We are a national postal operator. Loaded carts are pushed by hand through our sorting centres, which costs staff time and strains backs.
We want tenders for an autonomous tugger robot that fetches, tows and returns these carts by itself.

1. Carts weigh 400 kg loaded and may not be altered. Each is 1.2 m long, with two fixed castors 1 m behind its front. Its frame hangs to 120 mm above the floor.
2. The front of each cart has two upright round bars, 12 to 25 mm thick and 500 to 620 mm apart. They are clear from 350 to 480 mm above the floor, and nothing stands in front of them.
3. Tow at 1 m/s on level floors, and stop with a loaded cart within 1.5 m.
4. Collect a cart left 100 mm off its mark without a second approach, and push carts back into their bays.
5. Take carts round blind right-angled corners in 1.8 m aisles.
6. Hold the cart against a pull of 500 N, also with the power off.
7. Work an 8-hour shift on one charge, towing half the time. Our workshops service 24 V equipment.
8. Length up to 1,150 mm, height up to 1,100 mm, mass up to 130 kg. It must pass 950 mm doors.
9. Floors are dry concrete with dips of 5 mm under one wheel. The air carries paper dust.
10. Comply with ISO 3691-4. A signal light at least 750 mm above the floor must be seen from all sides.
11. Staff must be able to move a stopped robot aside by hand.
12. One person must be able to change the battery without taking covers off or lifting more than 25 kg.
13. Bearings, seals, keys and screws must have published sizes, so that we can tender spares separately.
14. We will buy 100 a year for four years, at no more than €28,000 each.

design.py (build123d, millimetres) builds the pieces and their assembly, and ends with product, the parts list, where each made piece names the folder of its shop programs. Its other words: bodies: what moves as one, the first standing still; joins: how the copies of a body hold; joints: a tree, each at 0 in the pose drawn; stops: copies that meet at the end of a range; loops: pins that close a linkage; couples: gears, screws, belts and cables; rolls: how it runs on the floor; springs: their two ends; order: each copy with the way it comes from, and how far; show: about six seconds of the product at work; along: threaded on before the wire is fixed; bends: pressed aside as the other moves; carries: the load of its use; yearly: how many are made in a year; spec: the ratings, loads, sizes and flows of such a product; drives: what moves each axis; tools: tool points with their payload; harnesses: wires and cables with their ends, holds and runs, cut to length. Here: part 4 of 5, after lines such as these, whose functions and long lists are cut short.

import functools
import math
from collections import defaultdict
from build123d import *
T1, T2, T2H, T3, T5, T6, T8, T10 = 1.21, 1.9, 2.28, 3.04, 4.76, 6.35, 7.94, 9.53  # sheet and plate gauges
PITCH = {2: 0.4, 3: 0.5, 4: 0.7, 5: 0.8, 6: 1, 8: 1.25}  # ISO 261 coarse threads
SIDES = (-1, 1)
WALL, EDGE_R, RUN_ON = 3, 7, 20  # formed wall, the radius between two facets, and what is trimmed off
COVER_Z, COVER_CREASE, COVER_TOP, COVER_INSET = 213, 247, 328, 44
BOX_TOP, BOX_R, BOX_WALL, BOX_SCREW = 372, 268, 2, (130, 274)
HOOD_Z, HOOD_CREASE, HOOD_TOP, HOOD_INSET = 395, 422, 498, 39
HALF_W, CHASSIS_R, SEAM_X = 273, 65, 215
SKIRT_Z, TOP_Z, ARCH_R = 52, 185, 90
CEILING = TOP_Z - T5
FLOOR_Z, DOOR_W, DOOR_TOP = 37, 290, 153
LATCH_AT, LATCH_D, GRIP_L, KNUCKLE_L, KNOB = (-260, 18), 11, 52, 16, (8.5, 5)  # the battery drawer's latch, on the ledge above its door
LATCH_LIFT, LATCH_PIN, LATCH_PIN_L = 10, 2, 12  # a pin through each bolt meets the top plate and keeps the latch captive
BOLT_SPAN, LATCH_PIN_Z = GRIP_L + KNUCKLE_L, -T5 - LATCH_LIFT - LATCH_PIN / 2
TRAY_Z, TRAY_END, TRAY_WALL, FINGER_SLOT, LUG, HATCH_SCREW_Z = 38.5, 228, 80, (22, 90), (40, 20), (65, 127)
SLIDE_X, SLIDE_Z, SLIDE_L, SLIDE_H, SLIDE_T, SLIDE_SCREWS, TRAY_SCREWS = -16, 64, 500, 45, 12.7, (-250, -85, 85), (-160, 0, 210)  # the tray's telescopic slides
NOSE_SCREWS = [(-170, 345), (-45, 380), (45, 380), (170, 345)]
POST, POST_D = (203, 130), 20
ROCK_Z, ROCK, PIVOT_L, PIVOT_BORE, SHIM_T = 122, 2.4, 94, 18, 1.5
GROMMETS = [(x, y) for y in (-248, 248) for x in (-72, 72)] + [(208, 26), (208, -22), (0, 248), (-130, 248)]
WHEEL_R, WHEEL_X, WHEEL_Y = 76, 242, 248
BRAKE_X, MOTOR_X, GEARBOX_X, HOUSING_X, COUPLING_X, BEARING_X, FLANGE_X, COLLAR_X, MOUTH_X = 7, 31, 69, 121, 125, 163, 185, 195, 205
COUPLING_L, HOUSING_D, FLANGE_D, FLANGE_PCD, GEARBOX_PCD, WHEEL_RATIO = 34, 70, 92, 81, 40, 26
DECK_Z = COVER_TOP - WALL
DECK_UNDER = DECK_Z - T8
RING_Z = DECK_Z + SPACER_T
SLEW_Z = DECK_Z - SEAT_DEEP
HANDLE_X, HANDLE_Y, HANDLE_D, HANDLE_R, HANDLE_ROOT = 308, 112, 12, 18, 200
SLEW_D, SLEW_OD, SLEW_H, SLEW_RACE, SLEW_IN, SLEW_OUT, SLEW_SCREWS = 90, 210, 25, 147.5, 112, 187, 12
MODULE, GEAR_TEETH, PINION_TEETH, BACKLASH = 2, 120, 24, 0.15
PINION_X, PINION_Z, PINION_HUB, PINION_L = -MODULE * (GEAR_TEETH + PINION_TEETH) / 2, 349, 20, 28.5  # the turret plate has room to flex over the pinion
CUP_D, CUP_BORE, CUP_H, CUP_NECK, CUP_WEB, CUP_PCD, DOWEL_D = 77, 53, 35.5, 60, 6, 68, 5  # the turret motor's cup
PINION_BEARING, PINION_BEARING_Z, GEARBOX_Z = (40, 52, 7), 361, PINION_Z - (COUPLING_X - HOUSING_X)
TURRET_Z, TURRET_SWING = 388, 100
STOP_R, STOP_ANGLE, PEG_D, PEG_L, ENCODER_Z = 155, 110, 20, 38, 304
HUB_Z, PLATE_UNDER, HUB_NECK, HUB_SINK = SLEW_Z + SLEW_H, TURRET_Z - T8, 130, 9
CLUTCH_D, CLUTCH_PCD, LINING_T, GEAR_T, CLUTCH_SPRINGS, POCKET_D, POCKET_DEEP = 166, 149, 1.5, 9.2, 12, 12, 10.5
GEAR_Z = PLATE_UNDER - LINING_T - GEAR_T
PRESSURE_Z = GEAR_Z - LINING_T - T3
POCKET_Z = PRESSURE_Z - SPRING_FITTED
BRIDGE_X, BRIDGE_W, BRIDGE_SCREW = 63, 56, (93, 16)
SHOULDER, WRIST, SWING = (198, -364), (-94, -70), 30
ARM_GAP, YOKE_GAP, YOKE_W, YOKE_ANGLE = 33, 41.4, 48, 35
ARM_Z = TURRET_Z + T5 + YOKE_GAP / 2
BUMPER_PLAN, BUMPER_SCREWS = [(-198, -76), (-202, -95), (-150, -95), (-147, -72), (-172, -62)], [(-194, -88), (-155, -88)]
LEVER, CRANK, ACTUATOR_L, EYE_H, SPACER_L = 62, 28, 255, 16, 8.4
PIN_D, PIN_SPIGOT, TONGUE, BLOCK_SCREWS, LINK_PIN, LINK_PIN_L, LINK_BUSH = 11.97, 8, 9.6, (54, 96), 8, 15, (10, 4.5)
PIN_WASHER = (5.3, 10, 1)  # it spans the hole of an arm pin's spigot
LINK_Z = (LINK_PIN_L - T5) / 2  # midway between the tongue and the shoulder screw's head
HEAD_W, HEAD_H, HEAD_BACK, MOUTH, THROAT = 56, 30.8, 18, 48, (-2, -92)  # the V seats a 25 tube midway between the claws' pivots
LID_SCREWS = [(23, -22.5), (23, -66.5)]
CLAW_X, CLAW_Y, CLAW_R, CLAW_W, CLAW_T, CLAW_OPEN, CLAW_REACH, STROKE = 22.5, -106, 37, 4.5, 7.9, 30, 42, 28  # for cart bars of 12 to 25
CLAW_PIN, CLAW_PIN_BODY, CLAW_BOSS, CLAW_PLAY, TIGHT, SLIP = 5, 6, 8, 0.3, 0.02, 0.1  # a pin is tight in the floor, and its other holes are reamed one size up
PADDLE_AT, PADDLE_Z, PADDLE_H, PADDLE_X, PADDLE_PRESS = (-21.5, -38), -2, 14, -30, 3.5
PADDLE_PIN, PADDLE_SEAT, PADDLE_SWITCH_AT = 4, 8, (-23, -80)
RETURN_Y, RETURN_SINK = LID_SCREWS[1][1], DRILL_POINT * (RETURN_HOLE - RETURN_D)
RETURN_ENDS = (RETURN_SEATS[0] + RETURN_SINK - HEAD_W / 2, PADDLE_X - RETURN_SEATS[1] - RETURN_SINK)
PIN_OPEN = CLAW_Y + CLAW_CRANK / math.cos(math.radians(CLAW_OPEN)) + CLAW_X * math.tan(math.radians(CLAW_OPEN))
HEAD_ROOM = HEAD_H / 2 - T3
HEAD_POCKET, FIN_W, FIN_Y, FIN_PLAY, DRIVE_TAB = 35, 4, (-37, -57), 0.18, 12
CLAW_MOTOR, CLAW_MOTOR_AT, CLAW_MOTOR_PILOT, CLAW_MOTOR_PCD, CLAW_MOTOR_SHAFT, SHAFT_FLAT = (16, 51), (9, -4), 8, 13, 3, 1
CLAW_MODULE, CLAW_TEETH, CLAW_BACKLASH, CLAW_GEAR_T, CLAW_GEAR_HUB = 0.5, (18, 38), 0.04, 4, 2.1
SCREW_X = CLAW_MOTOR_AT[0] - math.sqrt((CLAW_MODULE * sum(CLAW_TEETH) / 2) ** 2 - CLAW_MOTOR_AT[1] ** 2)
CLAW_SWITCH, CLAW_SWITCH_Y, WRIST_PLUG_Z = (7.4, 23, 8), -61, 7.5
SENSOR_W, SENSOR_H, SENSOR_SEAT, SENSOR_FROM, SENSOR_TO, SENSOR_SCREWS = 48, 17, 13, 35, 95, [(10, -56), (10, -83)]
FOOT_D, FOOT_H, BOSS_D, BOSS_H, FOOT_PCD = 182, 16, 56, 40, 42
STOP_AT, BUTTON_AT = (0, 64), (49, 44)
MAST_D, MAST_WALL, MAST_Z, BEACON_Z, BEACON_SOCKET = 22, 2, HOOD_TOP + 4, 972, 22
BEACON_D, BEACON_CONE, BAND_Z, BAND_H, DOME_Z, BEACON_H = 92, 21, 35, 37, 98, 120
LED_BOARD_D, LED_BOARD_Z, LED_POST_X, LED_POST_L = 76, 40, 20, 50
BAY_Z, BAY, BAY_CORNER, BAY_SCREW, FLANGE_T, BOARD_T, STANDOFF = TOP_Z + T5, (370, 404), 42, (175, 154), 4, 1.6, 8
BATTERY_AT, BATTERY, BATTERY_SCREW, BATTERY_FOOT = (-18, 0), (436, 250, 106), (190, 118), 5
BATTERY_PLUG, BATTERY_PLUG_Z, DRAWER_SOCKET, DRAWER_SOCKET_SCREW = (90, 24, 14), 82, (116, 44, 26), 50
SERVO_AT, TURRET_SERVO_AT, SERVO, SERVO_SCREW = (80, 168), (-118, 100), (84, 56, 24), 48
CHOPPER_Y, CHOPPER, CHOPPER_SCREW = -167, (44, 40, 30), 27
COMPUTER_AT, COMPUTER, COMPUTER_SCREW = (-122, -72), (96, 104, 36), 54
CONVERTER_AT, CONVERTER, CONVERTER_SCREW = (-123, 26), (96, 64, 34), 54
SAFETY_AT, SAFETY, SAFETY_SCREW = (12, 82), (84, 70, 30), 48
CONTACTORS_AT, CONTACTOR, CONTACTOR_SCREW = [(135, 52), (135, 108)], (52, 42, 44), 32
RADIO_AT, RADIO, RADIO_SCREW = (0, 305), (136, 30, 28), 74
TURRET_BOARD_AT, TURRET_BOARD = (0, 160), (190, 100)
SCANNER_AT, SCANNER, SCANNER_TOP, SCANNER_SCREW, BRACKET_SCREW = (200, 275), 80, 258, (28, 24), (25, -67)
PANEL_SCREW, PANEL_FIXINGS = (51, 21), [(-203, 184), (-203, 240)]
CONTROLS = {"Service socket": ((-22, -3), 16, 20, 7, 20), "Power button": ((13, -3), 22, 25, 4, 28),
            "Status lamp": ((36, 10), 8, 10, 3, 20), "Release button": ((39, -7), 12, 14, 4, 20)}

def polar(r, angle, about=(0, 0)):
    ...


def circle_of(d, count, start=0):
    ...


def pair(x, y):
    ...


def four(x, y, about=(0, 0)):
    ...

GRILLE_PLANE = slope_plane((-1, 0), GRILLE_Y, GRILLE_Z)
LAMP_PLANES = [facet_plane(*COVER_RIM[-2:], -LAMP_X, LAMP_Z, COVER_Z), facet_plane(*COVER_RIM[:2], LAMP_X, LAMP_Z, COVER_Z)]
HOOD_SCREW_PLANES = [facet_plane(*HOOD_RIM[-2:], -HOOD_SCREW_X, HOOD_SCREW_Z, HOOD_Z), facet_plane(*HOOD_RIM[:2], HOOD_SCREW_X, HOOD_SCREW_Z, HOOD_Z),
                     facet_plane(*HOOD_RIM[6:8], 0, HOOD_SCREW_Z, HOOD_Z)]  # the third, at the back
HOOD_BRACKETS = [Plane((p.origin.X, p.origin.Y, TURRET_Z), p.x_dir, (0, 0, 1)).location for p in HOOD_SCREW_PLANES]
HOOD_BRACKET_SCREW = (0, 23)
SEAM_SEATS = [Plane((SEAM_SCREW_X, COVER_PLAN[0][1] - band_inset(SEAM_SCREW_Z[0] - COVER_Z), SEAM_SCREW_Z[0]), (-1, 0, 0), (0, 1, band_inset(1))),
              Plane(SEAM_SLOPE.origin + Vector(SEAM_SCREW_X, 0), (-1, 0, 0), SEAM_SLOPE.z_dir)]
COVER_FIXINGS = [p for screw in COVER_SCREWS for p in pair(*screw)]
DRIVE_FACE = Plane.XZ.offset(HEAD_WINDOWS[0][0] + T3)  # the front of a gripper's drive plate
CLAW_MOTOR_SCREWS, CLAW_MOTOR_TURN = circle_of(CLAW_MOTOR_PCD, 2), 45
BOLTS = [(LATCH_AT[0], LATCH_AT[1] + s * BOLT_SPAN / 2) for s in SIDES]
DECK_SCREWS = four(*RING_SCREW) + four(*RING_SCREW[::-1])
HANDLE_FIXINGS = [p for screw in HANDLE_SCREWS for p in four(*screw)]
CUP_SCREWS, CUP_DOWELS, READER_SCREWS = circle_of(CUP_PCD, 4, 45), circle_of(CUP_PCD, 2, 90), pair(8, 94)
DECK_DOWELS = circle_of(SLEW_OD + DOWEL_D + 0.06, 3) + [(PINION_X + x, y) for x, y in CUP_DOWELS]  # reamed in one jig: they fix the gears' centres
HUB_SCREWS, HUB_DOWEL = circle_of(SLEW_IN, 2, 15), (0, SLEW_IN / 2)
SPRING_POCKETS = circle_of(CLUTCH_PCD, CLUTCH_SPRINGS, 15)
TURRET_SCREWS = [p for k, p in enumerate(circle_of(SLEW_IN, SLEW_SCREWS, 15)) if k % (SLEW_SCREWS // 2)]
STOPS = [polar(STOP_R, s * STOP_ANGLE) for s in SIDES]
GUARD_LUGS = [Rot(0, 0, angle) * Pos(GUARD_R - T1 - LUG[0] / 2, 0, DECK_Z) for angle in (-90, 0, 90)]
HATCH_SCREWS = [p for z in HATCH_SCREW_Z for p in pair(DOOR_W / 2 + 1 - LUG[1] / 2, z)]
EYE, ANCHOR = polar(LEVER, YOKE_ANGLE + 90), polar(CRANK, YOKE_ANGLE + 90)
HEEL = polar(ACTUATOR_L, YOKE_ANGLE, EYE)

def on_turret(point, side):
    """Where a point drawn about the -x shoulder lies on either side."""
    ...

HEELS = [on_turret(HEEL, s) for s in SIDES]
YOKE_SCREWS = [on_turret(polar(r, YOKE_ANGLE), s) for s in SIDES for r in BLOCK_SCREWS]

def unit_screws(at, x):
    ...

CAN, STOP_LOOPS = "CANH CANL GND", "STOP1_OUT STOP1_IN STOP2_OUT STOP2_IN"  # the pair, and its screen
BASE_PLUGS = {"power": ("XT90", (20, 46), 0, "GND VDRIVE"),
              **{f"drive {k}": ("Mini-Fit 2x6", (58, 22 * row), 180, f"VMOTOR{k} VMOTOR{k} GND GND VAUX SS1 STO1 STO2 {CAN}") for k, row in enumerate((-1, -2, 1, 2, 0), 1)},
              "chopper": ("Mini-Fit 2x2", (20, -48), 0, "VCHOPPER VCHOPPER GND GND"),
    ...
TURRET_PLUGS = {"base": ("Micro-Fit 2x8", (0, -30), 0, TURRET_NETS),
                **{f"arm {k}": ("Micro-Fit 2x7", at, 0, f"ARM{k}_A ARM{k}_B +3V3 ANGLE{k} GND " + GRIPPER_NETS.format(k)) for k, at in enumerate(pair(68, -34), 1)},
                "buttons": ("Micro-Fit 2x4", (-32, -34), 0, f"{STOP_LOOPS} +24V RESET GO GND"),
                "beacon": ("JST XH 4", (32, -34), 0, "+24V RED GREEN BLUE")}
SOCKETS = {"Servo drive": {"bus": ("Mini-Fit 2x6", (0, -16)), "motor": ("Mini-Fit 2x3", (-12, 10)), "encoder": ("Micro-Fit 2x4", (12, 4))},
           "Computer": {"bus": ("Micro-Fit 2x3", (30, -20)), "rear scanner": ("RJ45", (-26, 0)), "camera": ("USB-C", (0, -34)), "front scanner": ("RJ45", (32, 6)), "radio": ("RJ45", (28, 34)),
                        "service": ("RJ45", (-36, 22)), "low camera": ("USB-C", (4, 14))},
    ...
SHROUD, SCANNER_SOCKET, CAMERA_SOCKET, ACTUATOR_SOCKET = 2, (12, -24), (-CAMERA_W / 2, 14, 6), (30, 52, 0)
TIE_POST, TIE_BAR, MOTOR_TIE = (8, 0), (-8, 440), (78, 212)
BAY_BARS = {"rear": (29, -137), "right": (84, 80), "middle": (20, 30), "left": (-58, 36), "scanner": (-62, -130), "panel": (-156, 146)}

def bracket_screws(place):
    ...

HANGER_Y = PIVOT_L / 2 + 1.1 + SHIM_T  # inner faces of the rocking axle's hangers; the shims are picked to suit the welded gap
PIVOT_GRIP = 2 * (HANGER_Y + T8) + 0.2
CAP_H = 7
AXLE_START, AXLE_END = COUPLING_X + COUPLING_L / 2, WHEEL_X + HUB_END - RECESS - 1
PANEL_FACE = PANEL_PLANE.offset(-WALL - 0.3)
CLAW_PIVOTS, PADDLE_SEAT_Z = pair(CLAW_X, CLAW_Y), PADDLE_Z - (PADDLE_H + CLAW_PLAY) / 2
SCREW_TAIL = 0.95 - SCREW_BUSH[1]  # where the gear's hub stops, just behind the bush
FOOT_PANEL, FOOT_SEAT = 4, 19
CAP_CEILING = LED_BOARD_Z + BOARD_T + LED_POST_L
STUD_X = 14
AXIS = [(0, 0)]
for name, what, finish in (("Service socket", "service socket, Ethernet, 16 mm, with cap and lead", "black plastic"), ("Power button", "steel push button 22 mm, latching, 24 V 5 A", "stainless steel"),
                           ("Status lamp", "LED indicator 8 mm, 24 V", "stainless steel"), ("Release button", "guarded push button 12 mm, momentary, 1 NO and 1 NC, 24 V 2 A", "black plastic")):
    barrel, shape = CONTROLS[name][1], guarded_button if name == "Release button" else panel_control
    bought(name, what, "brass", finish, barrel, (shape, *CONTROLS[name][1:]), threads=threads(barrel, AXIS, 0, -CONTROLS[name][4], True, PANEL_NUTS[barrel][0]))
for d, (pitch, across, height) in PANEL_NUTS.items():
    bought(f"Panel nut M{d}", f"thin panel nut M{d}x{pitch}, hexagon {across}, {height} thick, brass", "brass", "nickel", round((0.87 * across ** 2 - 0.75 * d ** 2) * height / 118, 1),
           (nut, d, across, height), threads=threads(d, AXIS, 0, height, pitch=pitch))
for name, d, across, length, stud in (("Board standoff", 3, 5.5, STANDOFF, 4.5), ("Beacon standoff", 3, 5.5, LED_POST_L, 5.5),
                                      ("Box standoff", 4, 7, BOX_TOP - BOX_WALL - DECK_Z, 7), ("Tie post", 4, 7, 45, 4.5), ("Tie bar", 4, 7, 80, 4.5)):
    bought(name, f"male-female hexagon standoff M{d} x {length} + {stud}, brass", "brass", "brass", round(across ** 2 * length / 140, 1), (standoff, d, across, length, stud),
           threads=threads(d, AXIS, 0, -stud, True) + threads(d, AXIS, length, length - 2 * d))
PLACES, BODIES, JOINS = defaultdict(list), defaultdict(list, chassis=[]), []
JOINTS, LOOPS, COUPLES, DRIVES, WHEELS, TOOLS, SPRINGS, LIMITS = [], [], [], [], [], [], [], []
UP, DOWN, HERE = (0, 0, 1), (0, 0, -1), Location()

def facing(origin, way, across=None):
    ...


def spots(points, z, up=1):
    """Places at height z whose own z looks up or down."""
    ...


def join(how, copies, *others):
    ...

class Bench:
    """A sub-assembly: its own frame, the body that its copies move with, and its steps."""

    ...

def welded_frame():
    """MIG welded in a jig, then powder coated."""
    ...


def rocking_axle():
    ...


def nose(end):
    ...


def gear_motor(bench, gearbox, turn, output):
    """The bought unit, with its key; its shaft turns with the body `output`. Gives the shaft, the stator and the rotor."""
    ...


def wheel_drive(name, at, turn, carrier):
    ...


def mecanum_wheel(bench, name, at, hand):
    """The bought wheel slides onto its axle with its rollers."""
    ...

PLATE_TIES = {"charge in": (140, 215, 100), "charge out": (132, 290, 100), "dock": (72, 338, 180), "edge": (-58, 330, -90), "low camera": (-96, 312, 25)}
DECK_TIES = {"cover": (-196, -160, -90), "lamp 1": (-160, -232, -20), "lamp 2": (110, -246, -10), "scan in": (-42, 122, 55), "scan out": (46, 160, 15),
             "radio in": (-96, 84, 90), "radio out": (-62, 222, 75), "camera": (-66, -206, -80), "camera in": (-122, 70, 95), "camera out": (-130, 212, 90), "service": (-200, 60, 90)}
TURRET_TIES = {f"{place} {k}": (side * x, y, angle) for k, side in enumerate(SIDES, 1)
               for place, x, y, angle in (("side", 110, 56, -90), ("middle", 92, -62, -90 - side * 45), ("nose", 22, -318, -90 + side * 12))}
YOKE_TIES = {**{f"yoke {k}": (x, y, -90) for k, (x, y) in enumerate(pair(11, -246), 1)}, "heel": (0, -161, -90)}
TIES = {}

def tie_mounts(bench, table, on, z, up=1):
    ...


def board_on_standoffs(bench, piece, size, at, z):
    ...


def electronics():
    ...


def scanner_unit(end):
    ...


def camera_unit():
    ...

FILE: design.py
def side_panel():
    panel = Bench("side panel", PANEL_FACE.location)
    panel.put("Control panel")
    for name, (at, barrel, *_) in CONTROLS.items():
        panel.put(name, Pos(*at))
        panel.put(f"Panel nut M{barrel}", *spots([at], -T2, -1))
    bracket = Bench("panel bracket", panel.at)
    sheet = bracket.put("Panel bracket", PANEL_FACE.location.inverse())
    join("press", bracket.put("Clinch nut M3", *spots(four(*PANEL_SCREW), -2 * T2, -1), travel=3), *sheet)
    panel.take(bracket, DOWN)
    panel.screws("Black screw M3x6", spots(four(*PANEL_SCREW), 0))
    return panel


def deck_unit():
    deck = Bench("deck")
    deck.put("Deck", Pos(0, 0, DECK_UNDER))
    join("press", deck.put("Dowel 5x16", *spots(DECK_DOWELS, DECK_UNDER)), "Deck-1")
    deck.unit({"Slewing outer ring": None, "Slewing inner ring": "turret"}, Pos(0, 0, SLEW_Z))
    deck.screws("Cap screw M8x35", spots(circle_of(SLEW_OUT, SLEW_SCREWS, 15), HUB_Z - 8.6))
    deck.put("Lock nut M8", *spots(circle_of(SLEW_OUT, SLEW_SCREWS, 15), DECK_UNDER, -1))
    # The turret has the wheels' gear motor, which can be driven backward: it trails the cart at no torque, steadies it in a stop, and then holds it by its brake.
    # A harder shove slips the clutch, at 16 N m on the gearbox; the encoder is on the hub, and keeps the angle.
    mesh, turn = Pos(PINION_X, 0, 0) * Rot(0, 0, 180 / PINION_TEETH), Rot(0, 0, 180 / PINION_TEETH - 90)
    deck.put("Motor cup", Pos(PINION_X, 0, SLEW_Z))
    deck.screws("Cap screw M4x45", [Pos(PINION_X, 0, 0) * p for p in spots(CUP_SCREWS, SLEW_Z + CUP_H)])
    unit = Bench("turret motor", Pos(PINION_X, 0, PINION_Z - COUPLING_X) * Rot(0, 0, 90))
    shaft, *motor = gear_motor(unit, "Turret gearbox", turn, "pinion")
    deck.take(unit, DOWN)
    deck.screws("Cap screw M5x12", [Pos(PINION_X, 0, 0) * p for p in spots(circle_of(GEARBOX_PCD, 4, 45), GEARBOX_Z + CUP_WEB)])
    pinion = Bench("pinion and bearing", mesh, "pinion")
    gear = pinion.put("Turret pinion", Pos(0, 0, PINION_Z))
    inner, outer = pinion.unit({"Pinion inner ring": None, "Pinion outer ring": "chassis"}, Pos(0, 0, PINION_BEARING_Z), DOWN)
    deck.take(pinion)
    join("press", gear, inner)
    join("press", [outer], "Motor cup-1")
    join("glue", gear, shaft)  # retaining compound keeps the key from fretting
    hub = deck.put("Turret hub", Pos(0, 0, HUB_Z), body="turret")
    deck.screws("Cap screw M8x35", spots(HUB_SCREWS, PLATE_UNDER - HUB_SINK), "turret", HUB_SINK)
    join("press", deck.put("Dowel 5x28", Pos(*HUB_DOWEL, TURRET_Z - 29), body="turret"), *hub)
    join("glue", deck.put("Encoder ring", Pos(0, 0, ENCODER_Z), way=DOWN, body="turret"), *hub)
    deck.put("Encoder reader", Pos(0, 0, DECK_UNDER), way=DOWN)
    deck.screws("Cap screw M4x10", spots(READER_SCREWS, DECK_UNDER - FLANGE_T, -1))
    for at in STOPS:
        peg = deck.put("Stop peg", *spots([at], DECK_Z, -1), way=UP)
        join("glue", deck.put("Stop sleeve", Pos(*at, DECK_Z + PEG_L - 21)), *peg)
    deck.screws("Cap screw M8x20", spots(STOPS, DECK_UNDER, -1))
    fence = Bench("gear guard")
    halves = fence.put("Gear guard", Pos(0, 0, DECK_Z)) + fence.put("Gear guard", Pos(0, 0, DECK_Z) * Rot(0, 0, 180), way=(-1, 0, 0))
    join("weld", halves[1:] + fence.put("Weld lug", *GUARD_LUGS), halves[0])
    deck.take(fence)
    deck.screws("Cap screw M5x16", [lug * p for lug in GUARD_LUGS for p in spots(AXIS, -T8, -1)])
    deck.put("Radio", Pos(*RADIO_AT, DECK_Z))
    deck.screws("Cap screw M4x10", spots(unit_screws(RADIO_AT, RADIO_SCREW), DECK_Z + FLANGE_T))
    deck.put("Box standoff", *spots(pair(*BOX_SCREW), DECK_Z))
    tie_mounts(deck, DECK_TIES, "Deck-1", DECK_UNDER, -1)
    deck.take(side_panel(), DOWN)
    deck.screws("Cap screw M4x8", spots(PANEL_FIXINGS, DECK_UNDER - T2, -1))
    deck.joint("turret", "chassis", (0, 0, DECK_Z), range=[-TURRET_SWING, TURRET_SWING])
    deck.joint("pinion", "chassis", (PINION_X, 0, DECK_Z))
    deck.joint("pinion rotor", "chassis", (PINION_X, 0, PINION_Z - COUPLING_X + GEARBOX_X))
    COUPLES.insert(-1, {"follows": "pinion", "drive": "turret", "ratio": -GEAR_TEETH / PINION_TEETH, "between": ["Turret pinion-1", "Turret gear-1"]})
    DRIVES.append({"joint": "turret", "by": motor, "rated": 42, "peak": 75, "speed": 60, "brake": True})  # 9 N m x 5 x 0.95; the clutch limits both peak and brake
    return deck


def claw_drive(side, hand, head):
    """0.11 N m x 38 / 18 x 0.95 on the greased screw and its collar, which take 0.78 N mm a newton, give 280 N, less 20 N in the fins."""
    drive, flat = Bench(hand + " claw drive", head.at * DRIVE_FACE.location, head.body), DRIVE_FACE.location.inverse()
    rod, spindle, rotor = hand + " grip", hand + " lead screw", hand + " claw motor"
    flip, screw_at, motor_at = Rot(0, 90 + 90 * side, 0), (-side * SCREW_X, 0), (-side * CLAW_MOTOR_AT[0], CLAW_MOTOR_AT[1])
    gears = Pos(0, 0, SCREW_TAIL - CLAW_GEAR_HUB - CLAW_GEAR_T)
    mesh = Rot(0, 0, math.degrees(math.atan2(motor_at[1], motor_at[0] - screw_at[0])))
    shaft, motor = Pos(motor_at) * mesh * Rot(0, 0, 180 / CLAW_TEETH[0]), Pos(motor_at) * Rot(0, 0, 90 + side * (90 - CLAW_MOTOR_TURN))
    plate = drive.put("Drive plate", Pos(0, 0, -T3 / 2) * flip)
    join("press", drive.put("Screw bush", Pos(screw_at)), *plate)
    lead, = drive.put("Lead screw", Pos(screw_at) * mesh, body=spindle)
    wheel, = drive.put("Claw gear", Pos(screw_at) * mesh * gears, way=DOWN, body=spindle)
    parts = drive.step([drive.copy("Claw motor", motor), drive.copy("Claw motor shaft", shaft, rotor)], UP, 60)
    drive.screws("Cap screw M2x6", [motor * p for p in spots(CLAW_MOTOR_SCREWS, -T3, -1)])
    pinion, = drive.put("Claw pinion", shaft * gears, way=DOWN, body=rotor)
    join("glue", [wheel], lead)  # each gear slides onto its shaft's flat, with retaining compound
    join("glue", [pinion], parts[1])
    slide, = drive.put("Crosshead", flat * flip, way=UP, body=rod)
    join("press", drive.put("Cross pin", flat * Pos(0, PIN_OPEN, -12), body=rod), slide)
    drive.joint(spindle, head.body, (*screw_at, 0))
    drive.joint(rotor, head.body, (*motor_at, 0))
    COUPLES.append({"follows": spindle, "drive": rod, "ratio": -360 / PITCH[6], "between": [lead, slide]})
    COUPLES.append({"follows": rotor, "drive": spindle, "ratio": -CLAW_TEETH[1] / CLAW_TEETH[0], "between": [pinion, wheel]})
    return drive, parts


def release_lever(side, hand, head, body):
    name, pivot = hand + " lever", (-side * PADDLE_AT[0], PADDLE_AT[1])
    seats = [(-side * x, RETURN_Y, PADDLE_Z) for x in RETURN_ENDS]
    join("glue", head.put("Lever switch", Pos(-side * PADDLE_SWITCH_AT[0], PADDLE_SWITCH_AT[1], CLAW_SWITCH[1] / 2 - HEAD_ROOM) * Rot(90, 0, 0), way=UP), body)
    spring, = head.put("Lever spring", facing(seats[0], (side, 0, 0)))
    lever, = head.put("Release lever", Pos(0, 0, PADDLE_Z) * Rot(0, 90 + 90 * side, 0), way=(side, 0, 0), body=name)
    join("press", head.put("Lever pin", Pos(pivot)), body)
    head.joint(name, head.body, (*pivot, PADDLE_Z), (0, 0, -side), range=[0, PADDLE_PRESS])
    SPRINGS.append({"copy": spring, "from": [head.body, head.point(*seats[0])], "to": [name, head.point(*seats[1])]})
    LIMITS.extend({"joint": name, "at": angle, "between": [lever, body]} for angle in (0, PADDLE_PRESS))


def gripper(side, hand, at):
    head, rod = Bench(hand + " gripper", at, hand + " wrist"), hand + " grip"
    body, = head.put("Gripper head " + hand)
    join("press", head.put("Arm bush", *[p for up in SIDES for p in spots(AXIS, up * HEAD_H / 2, up)]), body)

    def claw(up):
        """The upper claw lies under the lid; the lower one is the same, turned over."""
        name, middle, along, drawn = f"{hand} {'upper' if up > 0 else 'lower'} claw", up * (HEAD_ROOM - (CLAW_T + CLAW_PLAY) / 2), polar(1, CLAW_OPEN), -side * up
        head.put("Claw", Pos(0, 0, middle) * Rot(0, 90 - 90 * drawn, 0) * Pos(-CLAW_X, CLAW_Y, -CLAW_T / 2) * Rot(0, 0, CLAW_OPEN), way=UP, body=name)
        head.joint(name, head.body, (-drawn * CLAW_X, CLAW_Y, middle), (0, 0, -drawn))
        LOOPS.append({"between": [name, rod], "type": "slot", "at": head.point(0, PIN_OPEN, middle), "axis": UP, "along": [drawn * along[0], along[1], 0]})

    # The crosshead stalls at 11 on a 25 tube and at 27 on a 12 bar. Only between 10 and 27.8 does its nut cover the middle of the claw switch,
    # which is bonded where it opens at 27.8.
    head.joint(rod, head.body, (-side * SCREW_X, sum(FIN_Y) / 2, 0), (0, -1, 0), "slide", range=[0, STROKE])
    claw(-1)
    join("press", head.put("Claw pin", *spots(CLAW_PIVOTS, 0)), body)
    release_lever(side, hand, head, body)
    drive, parts = claw_drive(side, hand, head)
    head.take(drive)
    claw(1)
    join("glue", head.put("Claw switch", Pos(side * (HEAD_POCKET - CLAW_SWITCH[0]) / 2, CLAW_SWITCH_Y, 0)), body)
    head.put("Gripper lid " + hand, Pos(0, 0, HEAD_ROOM))
    head.screws("Countersunk screw M3x8", spots([p for point in LID_SCREWS for p in pair(*point)], HEAD_H / 2))
    block = head.put("Sensor block", Pos(0, 0, HEAD_H / 2))
    head.screws("Cap screw M3x16", spots([p for point in SENSOR_SCREWS for p in pair(*point)], HEAD_H / 2 + SENSOR_SEAT))
    join("glue", head.put("Bar sensor", facing((0, 1.5 - SENSOR_TO, (HEAD_H + SENSOR_H) / 2), (0, -1, 0))), *block)
    DRIVES.append({"joint": rod, "by": parts, "rated": 250, "peak": 350, "speed": 4, "brake": True})
    TOOLS.append({"on": body, "at": head.point(0, CLAW_Y - 13, 0), "payload_kg": 5})
    return head

def arm_unit(side, hand):
    shoulder = Pos(*on_turret((0, 0), side), ARM_Z)
    arm, flip = Bench(hand + " arm", shoulder, hand + " shoulder"), Rot(0, 90 + 90 * side, 0)  # the +x arm is the -x arm turned over

    def own(*points):
        return [(-side * x, y) for x, y in points]

    wrist, eye, heel, anchor, ear = own(WRIST, EYE, HEEL, ANCHOR, polar(CRANK, YOKE_ANGLE + 90, WRIST))
    inward = (0, 0, -side)
    arm.joint(arm.body, "turret", axis=inward, range=[-SWING, SWING])
    arm.joint(hand + " wrist", arm.body, wrist, inward)
    arm.joint(hand + " link", "turret", (*anchor, TONGUE / 2), inward)
    arm.joint(hand + " actuator", "turret", heel, inward)
    arm.joint(hand + " rod", hand + " actuator", heel, (*own(polar(-1, YOKE_ANGLE))[0], 0), "slide", range=[-65, 35])
    LOOPS.append({"between": [hand + " link", hand + " wrist"], "at": arm.point(*ear, TONGUE / 2), "axis": UP})
    LOOPS.append({"between": [hand + " rod", arm.body], "at": arm.point(*eye), "axis": UP})

    plates = arm.put("Arm plate", Pos(0, 0, -(ARM_GAP + T3) / 2) * flip)
    pivot = arm.put("Shoulder sleeve")
    arm.put("Bumper", flip, way=UP)
    arm.put("Arm pin", *spots([wrist, eye], -ARM_GAP / 2))

    def plate_screws(up):
        arm.put("Pin washer", *spots([eye, wrist], up * (ARM_GAP / 2 + T3), up))
        arm.screws("Button screw M5x8", spots([eye], up * (ARM_GAP / 2 + T3 + PIN_WASHER[2]), up))
        arm.screws("Cap screw M5x8", spots([wrist], up * (ARM_GAP / 2 + T3 + PIN_WASHER[2]), up))
        arm.screws("Cap screw M4x10", spots(own(*BUMPER_SCREWS), up * (ARM_GAP / 2 + T3), up))

    plate_screws(-1)
    link = Bench(hand + " bushed link", shoulder, hand + " link")
    bar = link.put("Parallel link", Pos(*anchor, LINK_Z) * Rot(0, 0, math.degrees(math.atan2(wrist[1], wrist[0]))))
    join("press", link.put("Link bush", *spots([anchor, ear], LINK_Z + 0.1)), *bar)
    linkage = Bench(hand + " linkage", shoulder)
    linkage.take(gripper(side, hand, shoulder * Pos(*wrist)))
    linkage.take(link)

    def link_pin(at, body):
        linkage.put("Link screw", Pos(*at, -TONGUE / 2), body=body)
        linkage.put("Lock nut M6", *spots([at], -TONGUE / 2, -1), body=body)

    link_pin(ear, hand + " wrist")
    linkage.put("Yoke block", flip * Rot(0, 0, YOKE_ANGLE), way=DOWN, body="turret")
    link_pin(anchor, "turret")
    arm.take(linkage)
    arm.put("Eye spacer", Pos(*eye, -ARM_GAP / 2))
    parts = arm.unit({"Arm actuator": hand + " actuator", "Actuator rod": hand + " rod"}, flip * Pos(*HEEL) * Rot(0, 0, YOKE_ANGLE + 180) * Rot(180, 0, 0))
    arm.put("Eye spacer", Pos(*eye, ARM_GAP / 2 - SPACER_L))
    plates += arm.put("Arm plate", Pos(0, 0, (ARM_GAP + T3) / 2) * flip, way=UP)
    join("press", pivot, *plates)
    plate_screws(1)
    join("press", arm.put("Arm bush", *[p for up in SIDES for p in spots(AXIS, up * (ARM_GAP / 2 + T3), up)]), *pivot)
    DRIVES.append({"joint": arm.body, "by": parts, "rated": 26, "peak": 31, "speed": 23, "brake": True})
    return arm


def mast_unit():
    mast = Bench("mast", Pos(0, 0, HOOD_TOP), "turret")
    foot = mast.put("Mast foot")
    join("glue", mast.put("Foot sleeve", *spots(circle_of(FOOT_PCD, 4, 45), 0)), *foot)
    mast.unit({"Stop body": None, "Stop head": None}, Pos(*STOP_AT, FOOT_H))
    mast.put("Panel nut M22", *spots([STOP_AT], FOOT_H - FOOT_PANEL, -1))
    mast.put("Blue button", *spots(pair(*BUTTON_AT), FOOT_H))
    mast.put("Panel nut M22", *spots(pair(*BUTTON_AT), FOOT_H - FOOT_PANEL, -1))
    tube = mast.put("Mast", Pos(0, 0, MAST_Z - HOOD_TOP))
    join("glue", tube, *foot)  # epoxy at both ends of the mast
    top, posts = BEACON_Z - HOOD_TOP, pair(LED_POST_X, 0)
    base = mast.put("Beacon base", Pos(0, 0, top))
    join("glue", base, *tube)
    join("press", mast.put("Insert", *spots(posts, top + LED_BOARD_Z)), *base)  # melted in with a hot tip
    mast.put("Beacon board", Pos(0, 0, top + LED_BOARD_Z))
    mast.put("Beacon standoff", *spots(posts, top + LED_BOARD_Z + BOARD_T))
    mast.put("Diffuser", Pos(0, 0, top + BAND_Z), travel=70)
    cap = mast.put("Beacon cap", Pos(0, 0, top))
    mast.screws("Button screw M3x8", spots(posts, top + CAP_CEILING + 3))
    join("glue", mast.put("Beacon dome", Pos(0, 0, top)), *cap)
    return mast


HANDS = {-1: "left", 1: "right"}  # looking the way it tows, +y
ENDS = {-1: "rear", 1: "front"}
WHEEL_TURN = {"rear left wheel": 10, "front left wheel": -22}

robot = Bench("robot")
robot.take(welded_frame())
join("snap", robot.put("Grommet", *spots(GROMMETS, CEILING)), "Top plate-1")
tie_mounts(robot, PLATE_TIES, "Top plate-1", CEILING, -1)

# With the latch lifted, the tray runs out on its slides until the battery stands clear of the covers; it plugs itself in on the way home.
stop_face = Plane.YZ.offset(TRAY_END).location
robot.put("Drawer socket", stop_face * spots([(0, BATTERY_PLUG_Z)], 0, -1)[0])
robot.screws("Cap screw M5x12", [stop_face * p for p in spots(pair(DRAWER_SOCKET_SCREW, BATTERY_PLUG_Z), T5)])
pack = Bench("battery", body="battery drawer")
tray = pack.put("Battery tray")
join("weld", pack.put("Weld lug", *spots(four(*BATTERY_SCREW, BATTERY_AT), TRAY_Z + T2H)), *tray)
for side in SIDES:
    pack.unit({"Slide rail": "chassis", "Slide runner": ENDS[side] + " runner", "Slide bar": None}, Pos(SLIDE_X, side * (DOOR_W / 2 + 1), SLIDE_Z) * Rot(90 + 90 * side, 0, 0), (0, side, 0))
    pack.screws("Button screw M4x6", [facing((x, side * (DOOR_W / 2 + 1 - SLIDE_T - T2H), SLIDE_Z), (0, -side, 0)) for x in TRAY_SCREWS])
pack.put("Battery", Pos(*BATTERY_AT, TRAY_Z + T2H), travel=130)
pack.screws("Cap screw M5x12", spots(four(*BATTERY_SCREW, BATTERY_AT), TRAY_Z + T2H + T8 + BATTERY_FOOT))
robot.take(pack, (-1, 0, 0), 560)
robot.screws("Button screw M4x6", [facing((x, side * (DOOR_W / 2 + 1 + T3), SLIDE_Z), (0, side, 0)) for side in SIDES for x in SLIDE_SCREWS])
latch = Bench("latch", Pos(0, 0, TOP_Z), "tray latch")
barrel = Pos(*LATCH_AT, LATCH_D / 2)
grip = latch.put("Latch grip", barrel * Plane.XZ.location)
for end, at in zip(SIDES, BOLTS):
    knuckle = latch.put("Latch knuckle", barrel * facing((0, end * GRIP_L / 2, 0), (0, end, 0), (-end, 0, 0)))
    join("press", knuckle, *grip)  # in a jig that sets its bolt's hole upright
    join("glue", latch.put("Latch bolt", Pos(at), way=DOWN), *knuckle)  # retaining compound
robot.take(latch)
for k, (x, y) in enumerate(BOLTS, 1):
    join("press", robot.put("Latch pin", facing((x - LATCH_PIN_L / 2, y, TOP_Z + LATCH_PIN_Z), (1, 0, 0)), travel=100, body="tray latch"), f"Latch bolt-{k}")
robot.joint("tray latch", "chassis", (*LATCH_AT, TOP_Z), UP, "slide", range=[0, LATCH_LIFT], holds_by="hand")
for name, on, first in (("rear runner", "chassis", {}), ("battery drawer", "rear runner", {}), ("front runner", "chassis", {"battery drawer": SLIDE_L / 2})):
    robot.joint(name, on, (SLIDE_X, 0, SLIDE_Z), (-1, 0, 0), "slide", range=[0, SLIDE_L / 2], after={"tray latch": LATCH_LIFT, **first})

robot.take(rocking_axle(), DOWN, 150)
robot.put("Pivot shim", *[facing((0, WHEEL_Y + s * HANGER_Y, ROCK_Z), (0, -s, 0)) for s in SIDES], way=DOWN, travel=120)
pin_seat = facing((0, WHEEL_Y + HANGER_Y + T8, ROCK_Z), (0, -1, 0), (0, 0, -1))
robot.put("Pivot pin", pin_seat, way=(0, 1, 0), travel=130)
join("snap", robot.put("Pivot circlip", pin_seat * Pos(0, 0, PIVOT_GRIP), travel=10), "Pivot pin-1")
for end in SIDES:
    for side in SIDES:
        name, axle = f"{ENDS[end]} {HANDS[side]} wheel", facing((0, end * WHEEL_Y, WHEEL_R), (side, 0, 0), UP)
        turn = Rot(0, 0, WHEEL_TURN.get(name, 0))
        robot.take(wheel_drive(name, axle, turn, "rocking axle" if end > 0 else "chassis"), (side, 0, 0), 280)
        robot.screws("Cap screw M5x12", [axle * p for p in spots(circle_of(FLANGE_PCD, 4, 45), FLANGE_X + 6)], "rocking axle" if end > 0 else "chassis")
        mecanum_wheel(robot, name, axle * turn * Pos(0, 0, WHEEL_X), -side * end)
        robot.put("Hub cap", axle * Pos(0, 0, AXLE_END + 1), body=name)
        robot.screws("Countersunk screw M8x20", [axle * Pos(0, 0, AXLE_END + 1 + CAP_H)], name)
    robot.take(nose(end), (0, end, 0))
    robot.screws("Black screw M5x10", spots([(x, end * y) for x, y in NOSE_SCREWS], TOP_Z))

robot.take(electronics(), travel=150)
robot.screws("Cap screw M4x10", spots(four(*BAY_SCREW), BAY_Z))
for stand in (*map(scanner_unit, SIDES), camera_unit()):
    robot.take(stand, travel=150)
    robot.screws("Cap screw M4x8", spots(bracket_screws(stand.at), TOP_Z + T3))
robot.put("Tie bar", *spots(four(*MOTOR_TIE), TOP_Z))
BARS = dict(zip(BAY_BARS, robot.put("Tie bar", *spots(BAY_BARS.values(), BAY_Z))))
STUDS, STUD_Z = [p for at in CONTACTORS_AT for p in unit_screws(at, STUD_X)], BAY_Z + CONTACTOR[2] + 3
for terminal, cap in zip(robot.put("Terminal nut", *spots(STUDS, STUD_Z + 1)), robot.put("Terminal cap", *spots(STUDS, STUD_Z + 1.5))):
    join("press", [cap], terminal)
side_face = Plane.YZ.offset(HALF_W).location
robot.put("Plug hatch", side_face * Pos(0, 0, -T2H))
robot.screws("Black screw M5x10", [side_face * p for p in spots(HATCH_SCREWS, 0)])
robot.take(deck_unit(), travel=150)
robot.screws("Countersunk screw M8x20", spots(four(*POST), DECK_Z))

robot.put("Ring spacer", Pos(0, 0, DECK_Z), travel=80)
robot.put("Deck ring", Pos(0, 0, RING_Z), travel=80)
robot.screws("Cap screw M6x14", spots(DECK_SCREWS, RING_Z + T3))
for side in SIDES:
    handle = Bench(HANDS[side] + " handle", Rot(0, 0, 90 - 90 * side) * Pos(0, 0, RING_Z + T3))
    rail = handle.put("Handle", Pos(0, 0, T5 + HANDLE_D / 2))
    join("weld", handle.put("Handle foot", *[p for up in SIDES for p in spots(AXIS, T5 / 2, up)], way=DOWN), *rail)  # TIG
    robot.take(handle)
robot.screws("Cap screw M6x20", spots(HANDLE_FIXINGS, RING_Z + T3 + T5))
robot.put("End box", Pos(0, 0, COVER_TOP))
robot.screws("Black screw M4x8", spots(pair(*BOX_SCREW), BOX_TOP))

# With the turret swung aside, four screws free either half of the middle cover. It draws off sideways under turret, handle and end box, and opens that side of the bay.
for side, piece, plane in zip(SIDES, ("Middle cover", "Service cover"), LAMP_PLANES):
    cover = Bench(piece.lower())
    shell = cover.put(piece)
    lamp = cover.put("Lamp", plane.offset(-WALL).location, way=tuple(-plane.z_dir))
    join("glue", lamp, *shell)
    join("glue", cover.put("Lamp window", plane.offset(-WALL).location), *shell, *lamp)
    if side < 0:
        join("glue", cover.put("Sounder", GRILLE_PLANE.offset(-WALL).location, way=tuple(-GRILLE_PLANE.z_dir)), *shell)
        for k, seat in enumerate(SEAM_SEATS, 1):
            tab = Bench(f"door tab {k}", seat.offset(-WALL - T2).location)
            sheet = tab.put("Door tab")
            join("press", tab.put("Clinch nut M4", *spots(AXIS, 0, -1)), *sheet)
            cover.take(tab, tuple(-seat.z_dir), 30)
            join("glue", sheet, *shell)
    robot.take(cover, (side, 0, 0), 320)
robot.screws("Black screw M5x10", spots(COVER_FIXINGS, COVER_TOP))
robot.screws("Black screw M4x8", [seat.location for seat in SEAM_SEATS])

robot.body = "turret"
robot.put("Clutch spring", *spots(SPRING_POCKETS, POCKET_Z))
pressure = Bench("pressure ring", body="turret")
pressure.put("Pressure ring", Pos(0, 0, PRESSURE_Z))
join("glue", pressure.put("Clutch lining", Pos(0, 0, PRESSURE_Z + T3)), "Pressure ring-1")
robot.take(pressure)
robot.put("Turret gear", Pos(0, 0, GEAR_Z))
turret = Bench("turret frame", body="turret")
turret.put("Turret plate", Pos(0, 0, TURRET_Z - T8))
join("glue", turret.put("Clutch lining", Pos(0, 0, GEAR_Z + GEAR_T), way=DOWN), "Turret plate-1")
turret.put("Stop peg", Pos(STOP_R, 0, TURRET_Z - T8), way=DOWN)
turret.screws("Cap screw M8x20", [Pos(STOP_R, 0, TURRET_Z)])
for k, (at, seat) in enumerate(zip(HOOD_BRACKETS, HOOD_SCREW_PLANES), 1):
    bracket = Bench(f"cover bracket {k}", body="turret")
    sheet = bracket.put("Cover bracket", at)
    join("press", bracket.put("Clinch nut M4", seat.location * spots(AXIS, -WALL - T2H, -1)[0]), *sheet)
    turret.take(bracket)
turret.screws("Button screw M5x10", [at * Pos(*HOOD_BRACKET_SCREW, T2H) for at in HOOD_BRACKETS])
turret.put("Yoke", Pos(0, 0, TURRET_Z))
turret.put("Eye spacer", *spots(HEELS, ARM_Z - YOKE_GAP / 2))
for side, hand in HANDS.items():
    turret.take(arm_unit(side, hand))
turret.put("Yoke pin", *spots(pair(*SHOULDER), ARM_Z - YOKE_GAP / 2))
turret.put("Heel pin", *spots(HEELS, ARM_Z - YOKE_GAP / 2))
turret.put("Eye spacer", *spots(HEELS, ARM_Z + YOKE_GAP / 2 - SPACER_L))
turret.put("Yoke", Pos(0, 0, ARM_Z + YOKE_GAP / 2))
turret.screws("Hexagon bolt M8x65", spots(pair(*SHOULDER), ARM_Z + YOKE_GAP / 2 + T5))
turret.put("Lock nut M8", *spots(pair(*SHOULDER), TURRET_Z, -1))
turret.put("Washer", *spots(HEELS + YOKE_SCREWS, ARM_Z + YOKE_GAP / 2 + T5))
turret.screws("Cap screw M6x60", spots(HEELS + YOKE_SCREWS, ARM_Z + YOKE_GAP / 2 + T5 + 1.6))
board_on_standoffs(turret, "Turret board", TURRET_BOARD, TURRET_BOARD_AT, TURRET_Z)
robot.take(turret)
robot.screws("Cap screw M8x55", spots(TURRET_SCREWS, TURRET_Z))
robot.put("Mast bridge")
robot.screws("Button screw M5x14", spots(four(*BRIDGE_SCREW), TURRET_Z + T6))
TURRET_BAR, = robot.put("Tie bar", facing((BRIDGE_X, *TIE_BAR), (-1, 0, 0), UP), travel=10)
tie_mounts(robot, YOKE_TIES, "Yoke-2", ARM_Z + YOKE_GAP / 2 + T5)
tie_mounts(robot, TURRET_TIES, "Turret plate-1", TURRET_Z)
roof = Bench("roof", body="turret")
roof.put("Turret cover")
roof.take(mast_unit())
robot.take(roof, travel=130)
robot.screws("Black screw M4x8", [plane.location for plane in HOOD_SCREW_PLANES])
robot.screws("Black screw M5x30", spots(circle_of(FOOT_PCD, 4, 45), HOOD_TOP + FOOT_SEAT), sunk=BOSS_H - FOOT_SEAT, aside=True)


# ---------------------------------------------------------------- wiring
# Rails, all from the 25.6 V battery, which the power button wakes:
#   VDRIVE, 34 A, 62 A for seconds, behind the battery's slow 40 A fuse: through both contactors to the base board, and from its fuses to
#     VMOTOR1 to 5 (15 A, on two contacts), VCHOPPER (15 A) and, through two force-guided relays, VARM (5 A). The safety controller precharges it
#     through a resistor before the contactors close, and the chopper takes the braking energy when they are open or the battery is full.
#   VLOGIC, 5.8 A on a low pack, behind the battery's 10 A fuse: it stays on in a stop, and feeds the converter alone ("Converter").
#   VREGULATED, 24 V, 4.8 A of the converter's 6.2, and from it, with fuse and standing load:
#     VAUX (3 A, 2.0) the drives' logic, encoders and brakes; VCOMPUTER (3 A, 1.5) computer, radio and cameras; VSCAN (2 A, 0.5) the scanners;
#     VSAFETY (2 A, 0.45) safety controller and coils; +24V (2 A, 0.4) boards, lamps and encoder. VSENSOR (0.5 A) and +3V3 are made on the boards.
# Wheel and turret motors, with brakes and encoders: a servo drive each ("Motor", "Feedback"); the drives hang on the base board and its CAN bus ("Drive").
# Arm actuators, claw motors and their sensors: bridges and inputs of the turret board ("Arm", "Gripper"), fed through the slewing ring ("Turret").
# CAN, 250 kbit/s, is a screened twisted pair in every harness, and stays inside the robot; the service socket is Ethernet ("Service").
# Fields: the safety controller reads the wheels' speeds and the turret's angle ("Turret encoder") by CANopen Safety. HELD1 and HELD2 bring it 24 V from
#   each gripper's bar sensor through its lever switch and claw switch, past the microcontroller. By them it picks one of 16 field sets in each scanner ("Scanner"): long in
#   the direction of travel, short enough to admit the cart under 0.1 m/s, and, with both HELD high, cut out round the cart, whose contour must be seen.
# A trip of a scanner or the safety edge ("Edge"): ARMS1 and ARMS2 drop the relays of VARM at once, which ARMS_OFF confirms; SS1 makes the drives ramp down,
#   then STO1 and STO2 take their torque away and the brakes close at rest.
# Stop button, on two channels, and reset ("Buttons", "Turret", "Safety"): the same stop, after which both contactors drop ("Contactors").
#   The claws stay shut by their screws.
# The release button only asks, on RELEASE1 (NO) and RELEASE2 (NC). After a fresh press, at rest, with no cart held and both stop loops closed, the safety
#   controller has the drives lift their brakes under STO. The stop button, letting go, or more than 0.3 m/s closes them again.
# Beacon: the turret board ("Beacon"). Lamps and sounder ("Cover") and the side panel ("Panel"): the base board. Cameras, radio and scan data: the computer.
# The cut list: free lengths from stop to stop, in the order of the runs
CUTS = {"Power": [80, 155, 93, 160, 140], "Link": [42], "Charge": [210, 80, 95, 145], "Battery control": [125, 75, 145], "Computer": [98], "Safety": [145],
        "Chopper": [130], "Converter": [205], "Edge": [315, 140], "Service": [165, 285], "Low camera": [175, 150, 235, 165], "Contactors": [105, 105],
        "Drive 1": [140, 132], "Motor 1": [50, 122, 41, 70], "Feedback 1": [63, 180], "Drive 2": [120], "Motor 2": [51, 126, 41, 72], "Feedback 2": [63, 180],
        "Drive 3": [165, 190], "Motor 3": [51, 131, 41, 72], "Feedback 3": [63, 180], "Drive 4": [145, 105], "Motor 4": [50, 126, 41, 70], "Feedback 4": [63, 180],
        "Drive 5": [175, 180], "Motor 5": [63, 50, 60], "Feedback 5": [135],
        "Scanner 1": [125, 175, 140], "Scan data 1": [190], "Scanner 2": [205], "Scan data 2": [230, 105, 150], "Radio": [155, 150, 80], "Camera": [150, 190],
        "Turret encoder": [190], "Panel": [155, 195, 55, 60, 75, 75], "Cover": [270, 90, 285, 155, 190, 205], "Turret": [190, 220, 185],
        **dict.fromkeys(("Arm 1", "Arm 2"), [125, 130, 140, 150, 86, 102, 245, 115]), **dict.fromkeys(("Gripper 1", "Gripper 2"), [3, 50, 25, 50, 70]),
        "Buttons": [65, 105, 120, 170], "Beacon": [745]}
HARNESSES = []
COLOURS = {"+24V": "red", "GND": "black", "+3V3": "orange"}
CORE_COLOURS = "red blue white brown green yellow grey pink black violet orange turquoise white-green brown-green white-yellow yellow-brown white-grey grey-brown white-pink".split()
TWO_CORE, FOUR_CORE = ("2x0.14 cable", 3.3), ("4x0.14 cable", 3.8)


def harness(name, after, ends, runs, wires=(), cables=(), holds=None):
    """Runs are (cover, stops and points); the free lengths between their stops come from the cut list."""
    holds, lengths, laid = {**TIES, **(holds or {})}, iter(CUTS.get(name, [])), []
    for cover, first, *rest in runs:
        via = [first]
        for item in rest:
            via += [next(lengths, 0), item] if isinstance(via[-1], str) else [item]
        laid.append({"via": via, "cover": cover} if cover else via)
    used = [item for run in runs for item in run[1:] if isinstance(item, str) and item not in ends]
    HARNESSES.append({"name": name, "after": after, "ends": ends, "holds": {k: holds[k] for k in used}, "runs": laid, "wires": list(wires), "cables": list(cables)})


def end_on(copy, by, at, out, row=(1, 0, 0), **more):
    """An end on a copy, given in its piece's own frame."""
    piece, number = copy.rsplit("-", 1)
    frame = Bench(copy, PLACES[piece][int(number) - 1])
    return {"on": copy, "by": by, "at": frame.point(*at), "out": frame.way(out), "row": frame.way(row), **more}


def socket(copy, name, z, up=1, **more):
    plug, at = SOCKETS[copy.rsplit("-", 1)[0]][name]
    return end_on(copy, plug, (*at, z + up * SHROUD), (0, 0, up), keyed="by length and label", **more)


def header(board, table, name, **more):
    return {"board": board + "-1", "ref": f"J{list(table).index(name) + 1}", "keyed": "by length and label", **more}


def fan(nets, *branches):
    """Wires from the end "a", pin by pin, to each branch (end, number of wires, size, amps)."""
    targets = [(f"{end}.{pin}", size, amps) for end, count, size, amps, *first in branches for pin in range(sum(first) or 1, (sum(first) or 1) + count)]
    return [[net, f"a.{pin}", to, f"{size} {COLOURS.get(net, 'red' if net[0] == 'V' else ('brown', 'blue', 'white', 'grey', 'violet')[pin % 5])}", amps]
            for pin, (net, (to, size, amps)) in enumerate(zip(nets.split(), targets), 1)]


def cable(kind, d, nets, amps, pins=None, to="b"):
    """A jacketed cable from all pins of the end "a", or from its pins (first, last). It keeps their numbers at "b", and starts from pin 1 at any other end.
    amps: one for all cores, or a list whose last stands for the rest."""
    nets, amps = nets.split(), amps if isinstance(amps, list) else [amps]
    first, last = pins or (1, len(nets))
    colours = CORE_COLOURS[:last - first + 1]
    if nets[first - 1:last][-3:] == CAN.split():
        colours[-3:] = "yellow", "green", "screen"
    return {"kind": kind, "d": d, "from": "a", "to": to,
            "cores": [[nets[pin - 1], str(pin), str(pin if to == "b" else pin - first + 1), colour, amps[min(pin - first, len(amps) - 1)]] for pin, colour in enumerate(colours, first)]}


def can_pair(nets, kind="2x0.14 screened twisted pair cable"):
    """The CAN cable on a plug's last three pins."""
    count = len(nets.split())
    return [cable(kind, 3, nets, 0.05, (count - 2, count))]


def breakout(at, along):
    return {"at": at, "along": along}


def tied(copy, at, along):
    return {"tie": copy, "at": at, "along": along}


def on_bar(name, heading, z, side=1):
    """A tie on one of the bay's bars; the cable passes on its left (1) or right (-1)."""
    return tied(BARS[name], (*polar(9, heading + 90 * side, BAY_BARS[name]), z), (*polar(1, heading), 0))


def base(name, **more):
    return header("Base board", BASE_PLUGS, name, **more)


def upper(name, **more):
    return header("Turret board", TURRET_PLUGS, name, **more)


BASE_NETS, UPPER_NETS = ({name: plug[3] for name, plug in table.items()} for table in (BASE_PLUGS, TURRET_PLUGS))
BAY_READY, DECK_READY, TURRET_READY = BARS["panel"], "@deck", TIES["nose 2"]["tie"]
HEAVY, MOTOR_NETS = "AWG8 silicone", "U V W BRAKE GND"


def battery(y, pitch):
    """Leads in the top of the drawer's socket."""
    return end_on("Drawer socket-1", "lead", (y, -DRAWER_SOCKET[1] / 2, 8), (0, -1, 0), pitch=pitch)


def stud(k, out):
    return {"on": f"Contactor-{k // 2 + 1}", "by": "ring M5", "at": [*STUDS[k], STUD_Z], "out": [*out, 0], "row": UP}


harness("Power", BAY_READY, {"a": battery(GROMMETS[4][1], 8), "in": stud(3, (1, 0)), "out": stud(0, polar(1, 215)), "b": base("power", fitted_in_place=True)},
        [("braid", "a", "y"), (None, "y", (208, 44, 222), (202, 96, 240), "in"), (None, "y", (198, 24, 207), (170, 21, 202), "power in"),
         (None, "power in", (104, 16, 220), (92, 0, 268), "b"), (None, "out", (74, 20, 250), (76, -5, 272), "b")],
        [["VBATTERY", "a.2", "in.1", HEAVY + " red", 34], ["VDRIVE", "out.1", "b.2", HEAVY + " red", 34], ["GND", "a.1", "b.1", HEAVY + " black", 34]],
        holds={"y": breakout((*GROMMETS[4], CEILING), UP)})
across = tuple((Vector(STUDS[1]) - Vector(STUDS[2])).normalized())[:2]
harness("Link", BAY_READY, {"a": stud(2, across), "b": stud(1, [-c for c in across])}, [(None, "a", "b")], [["VLINK", "a.1", "b.1", HEAVY + " red", 34]])
harness("Charge", BAY_READY, {"a": end_on("Drawer socket-1", "screw", (DRAWER_SOCKET[0] / 2, -10, 10), (1, 0, 0), (0, 1, 0), pitch=6),
                              "b": end_on("Dock contacts-1", "lead", (0, 0, -8), DOWN, pitch=5)},
        [("braid", "a", (216, 100, 96), (196, 140, 112), (162, 170, 145), "charge in", "charge out", (118, 328, 171), "dock", (25, 336, 150), (2, 352, 113), "b")],
        fan("GND VCHARGE", ("b", 2, "AWG12 silicone", 20)))
harness("Battery control", BAY_READY, {"a": base("battery"), "b": battery(GROMMETS[5][1], 2.5)},
        [("braid", "a", (52, -12, 250), (62, 4, 215), "control out", "control in", (200, -6, 202), (*GROMMETS[5], CEILING), "b")],
        fan(BASE_NETS["battery"], ("b", 2, "AWG16", 5.8), ("b", 2, "AWG24", 0.1, 3)), can_pair(BASE_NETS["battery"]))
harness("Computer", BAY_READY, {"a": base("computer"), "b": socket("Computer-1", "bus", COMPUTER[2])},
        [("braid", "a", (-42, -85, 250), (-80, -90, 258), "b")], fan(BASE_NETS["computer"], ("b", 2, "AWG22", 1.5)), can_pair(BASE_NETS["computer"]))
harness("Converter", BAY_READY, {"a": base("converter"), "b": socket("Converter-1", "bus", CONVERTER[2])},
        [("twisted", "a", (58, -40, 240), (0, -36, 238), (-50, -26, 244), (-78, 0, 254), "b")], fan(BASE_NETS["converter"], ("b", 4, "AWG16", 5.8)))
harness("Safety", BAY_READY, {"a": base("safety"), "b": socket("Safety controller-1", "board", SAFETY[2])},
        [(None, "a", (-23, -8, 254), (-17, 50, 260), "b")], cables=[cable("3x0.34 cable", 4.4, BASE_NETS["safety"], 0.9, (1, 3)),
                                                                    cable("16x0.14 cable", 6.3, BASE_NETS["safety"], 0.1, (4, 19)), *can_pair(BASE_NETS["safety"])])
harness("Chopper", BAY_READY, {"a": base("chopper"), "b": socket("Brake chopper-1", "bus", CHOPPER[2])},
        [("twisted", "a", (72, -120, 240), (30, -152, 248), (8, -163, 252), "b")], fan(BASE_NETS["chopper"], ("b", 4, "AWG16", 1)))
harness("Contactors", BAY_READY, {"a": socket("Safety controller-1", "contactors", SAFETY[2]),
                                  **{f"k{k}": end_on(f"Contactor-{k}", "lead", (-CONTACTOR[0] / 2, 30 - 20 * k, 22), (-1, 0, 0), (0, 1, 0)) for k in (1, 2)}},
        [(None, "a", (54, 76, 248), (82, 64, 220), "k1"), (None, "a", (54, 90, 248), (82, 97, 220), "k2")],
        cables=[cable(*FOUR_CORE, "COIL1 GND MIRROR1_OUT MIRROR1_IN COIL2 GND MIRROR2_OUT MIRROR2_IN", 0.15, pins, to) for pins, to in (((1, 4), "k1"), ((5, 8), "k2"))])


def servo_wiring(k, after, motor_runs, feedback_way, motor_holds, feedback_holds=None, hand=1):
    drive = f"Servo drive-{k}"
    harness(f"Drive {k}", BAY_READY, {"a": base(f"drive {k}"), "b": socket(drive, "bus", SERVO[2])}, [(None, "a", *DRIVE_WAYS[k], "b")], holds=DRIVE_TIES,
            cables=[cable("4x1.0 cable", 6.6, BASE_NETS[f"drive {k}"], 4, (1, 4)), cable("6x0.14 screened twisted pair cable", 4.8, BASE_NETS[f"drive {k}"], [0.4, 0.1], (5, 11))])
    harness(f"Motor {k}", after, {"a": socket(drive, "motor", SERVO[2]), "m": end_on(f"Motor stator-{k}", "lead", (33, 8 * hand, GEARBOX_X - 4.5), (1, 0, 0), (0, 1, 0)),
                                  "brake": end_on(f"Motor brake-{k}", "lead", (28, 0, MOTOR_X - 9), (1, 0, 0), (0, 1, 0))},
            motor_runs, holds=motor_holds, cables=[cable("3x0.75 silicone cable", 5.4, MOTOR_NETS, 8, (1, 3), "m"), cable("2x0.14 robot cable", 3.3, MOTOR_NETS, 0.3, (4, 5), "brake")])
    harness(f"Feedback {k}", after, {"a": socket(drive, "encoder", SERVO[2]), "b": end_on(f"Motor stator-{k}", "lead", (33, -8 * hand, GEARBOX_X - 4.5), (1, 0, 0), (0, 1, 0))},
            [(None, "a", *feedback_way, "b")], holds=feedback_holds, cables=[cable("8x0.14 screened robot cable", 5, "+5V GND HALL1 HALL2 HALL3 A B INDEX", 0.05)])


DRIVE_TIES = {"rear": on_bar("rear", 190, 262, -1), "right": on_bar("right", 95, 264, -1), "far": on_bar("middle", 140, 264, -1), "near": on_bar("middle", 155, 250)}

DRIVE_WAYS = {1: [(108, -94, 260), "rear", (-62, -146, 252)], 2: [(114, -120, 258), (88, -144, 260)], 3: [(108, -38, 264), "far", (-64, 132, 268)],
              4: [(118, -10, 262), "right", (84, 136, 264)], 5: [(108, -60, 258), (52, -4, 252), "near", (-98, 70, 264)]}
for k, (side, end) in enumerate(four(1, 1), 1):
    def at(x, y, z):
        return side * x, end * y, z

    hand = side * end
    servo_wiring(k, BAY_READY, [(None, "a", "post", at(72 - 7 * hand, 241, 195), "y"), (None, "y", "m"), (None, "y", at(36, 246, 126), "brake")], ["post", at(72 + 5 * hand, 255, 195)],
                 {"post": tied(f"Tie bar-{k}", at(MOTOR_TIE[0] - 9 * hand, MOTOR_TIE[1], 254), (0, end, 0)), "y": breakout(at(GEARBOX_X - 4.5, 240, 150), DOWN)},
                 {"post": tied(f"Tie bar-{k}", at(MOTOR_TIE[0] + 7 * hand, MOTOR_TIE[1], 261), (0, end, 0))}, hand)
servo_wiring(5, DECK_READY, [(None, "a", "y"), (None, "y", "m"), (None, "y", "brake")], [(-112, 88, 273)], {"y": breakout((-146, 76, 269), (-0.2, -0.95, 0.25))})

for k, end in enumerate(SIDES, 1):
    name = f"{ENDS[end]} scanner"
    stop, data = (end_on(f"Laser scanner-{k}", plug, (s * end * SCANNER_SOCKET[0], SHROUD - SCANNER / 2, SCANNER_SOCKET[1]), (0, -1, 0), keyed="A and D coding") for s, plug in ((1, "M12 12"), (-1, "M12 4")))
    way = [(42, 114, 268), (108, 164, 268)] if end > 0 else [(-22, 96, 268), "left", "scanner", (-92, -184, 270)]
    harness(f"Scanner {k}", BAY_READY, {"a": socket("Safety controller-1", name, SAFETY[2]), "b": stop}, [(None, "a", *way, "b")],
            holds={"left": on_bar("left", -100, 264, -1), "scanner": on_bar("scanner", -95, 264, -1)},
            cables=[cable("12x0.14 cable", 5.6, "+24V GND OSSD1 OSSD2 " + " ".join(f"FIELD_{bit}{n}" for bit in "ABCD" for n in (1, 2)), 0.25)])
    way = [(-76, -40, 290), (-62, 60, 296), "scan in", "scan out", (96, 186, 276)] if end > 0 else [(-144, -94, 286), (-126, -165, 262)]
    harness(f"Scan data {k}", DECK_READY, {"a": socket("Computer-1", name, COMPUTER[2]), "b": data}, [(None, "a", *way, "b")],
            cables=[{"kind": "Cat6 patch cable", "d": 4.2, "from": "a", "to": "b"}])  # two pairs only, with a D-coded M12 plug
harness("Radio", DECK_READY, {"a": socket("Computer-1", "radio", COMPUTER[2]), "b": socket("Radio-1", "network", 0, -1, exit=[0, -1, 0])},
        [(None, "a", (-94, -10, 288), "radio in", "radio out", "b")], cables=[{"kind": "Cat6 patch cable", "d": 4.2, "from": "a", "to": "b", "amps": 0.2}])
harness("Camera", DECK_READY, {"a": socket("Computer-1", "camera", COMPUTER[2]), "b": end_on("Camera body-2", "USB-C", CAMERA_SOCKET, (-1, 0, 0), (0, 1, 0))},
        [(None, "a", (-104, -128, 290), "camera", (-62, -262, 296), (-60, -340, 288), "b")], cables=[{"kind": "USB cable", "d": 4, "from": "a", "to": "b", "amps": 0.6}])
harness("Low camera", DECK_READY, {"a": socket("Computer-1", "low camera", COMPUTER[2]), "b": end_on("Camera body-1", "USB-C", CAMERA_SOCKET, (-1, 0, 0), (0, 1, 0), exit=[0, -1, 0])},
        [(None, "a", (-112, -46, 284), (-100, 0, 296), "camera in", "camera out", (-130, 244, 280), (*GROMMETS[7], TOP_Z), (-122, 280, 166), "low camera", (-40, 322, 150), (4, 335, 136), "b")],
        cables=[{"kind": "USB cable", "d": 4, "from": "a", "to": "b", "amps": 0.6}])
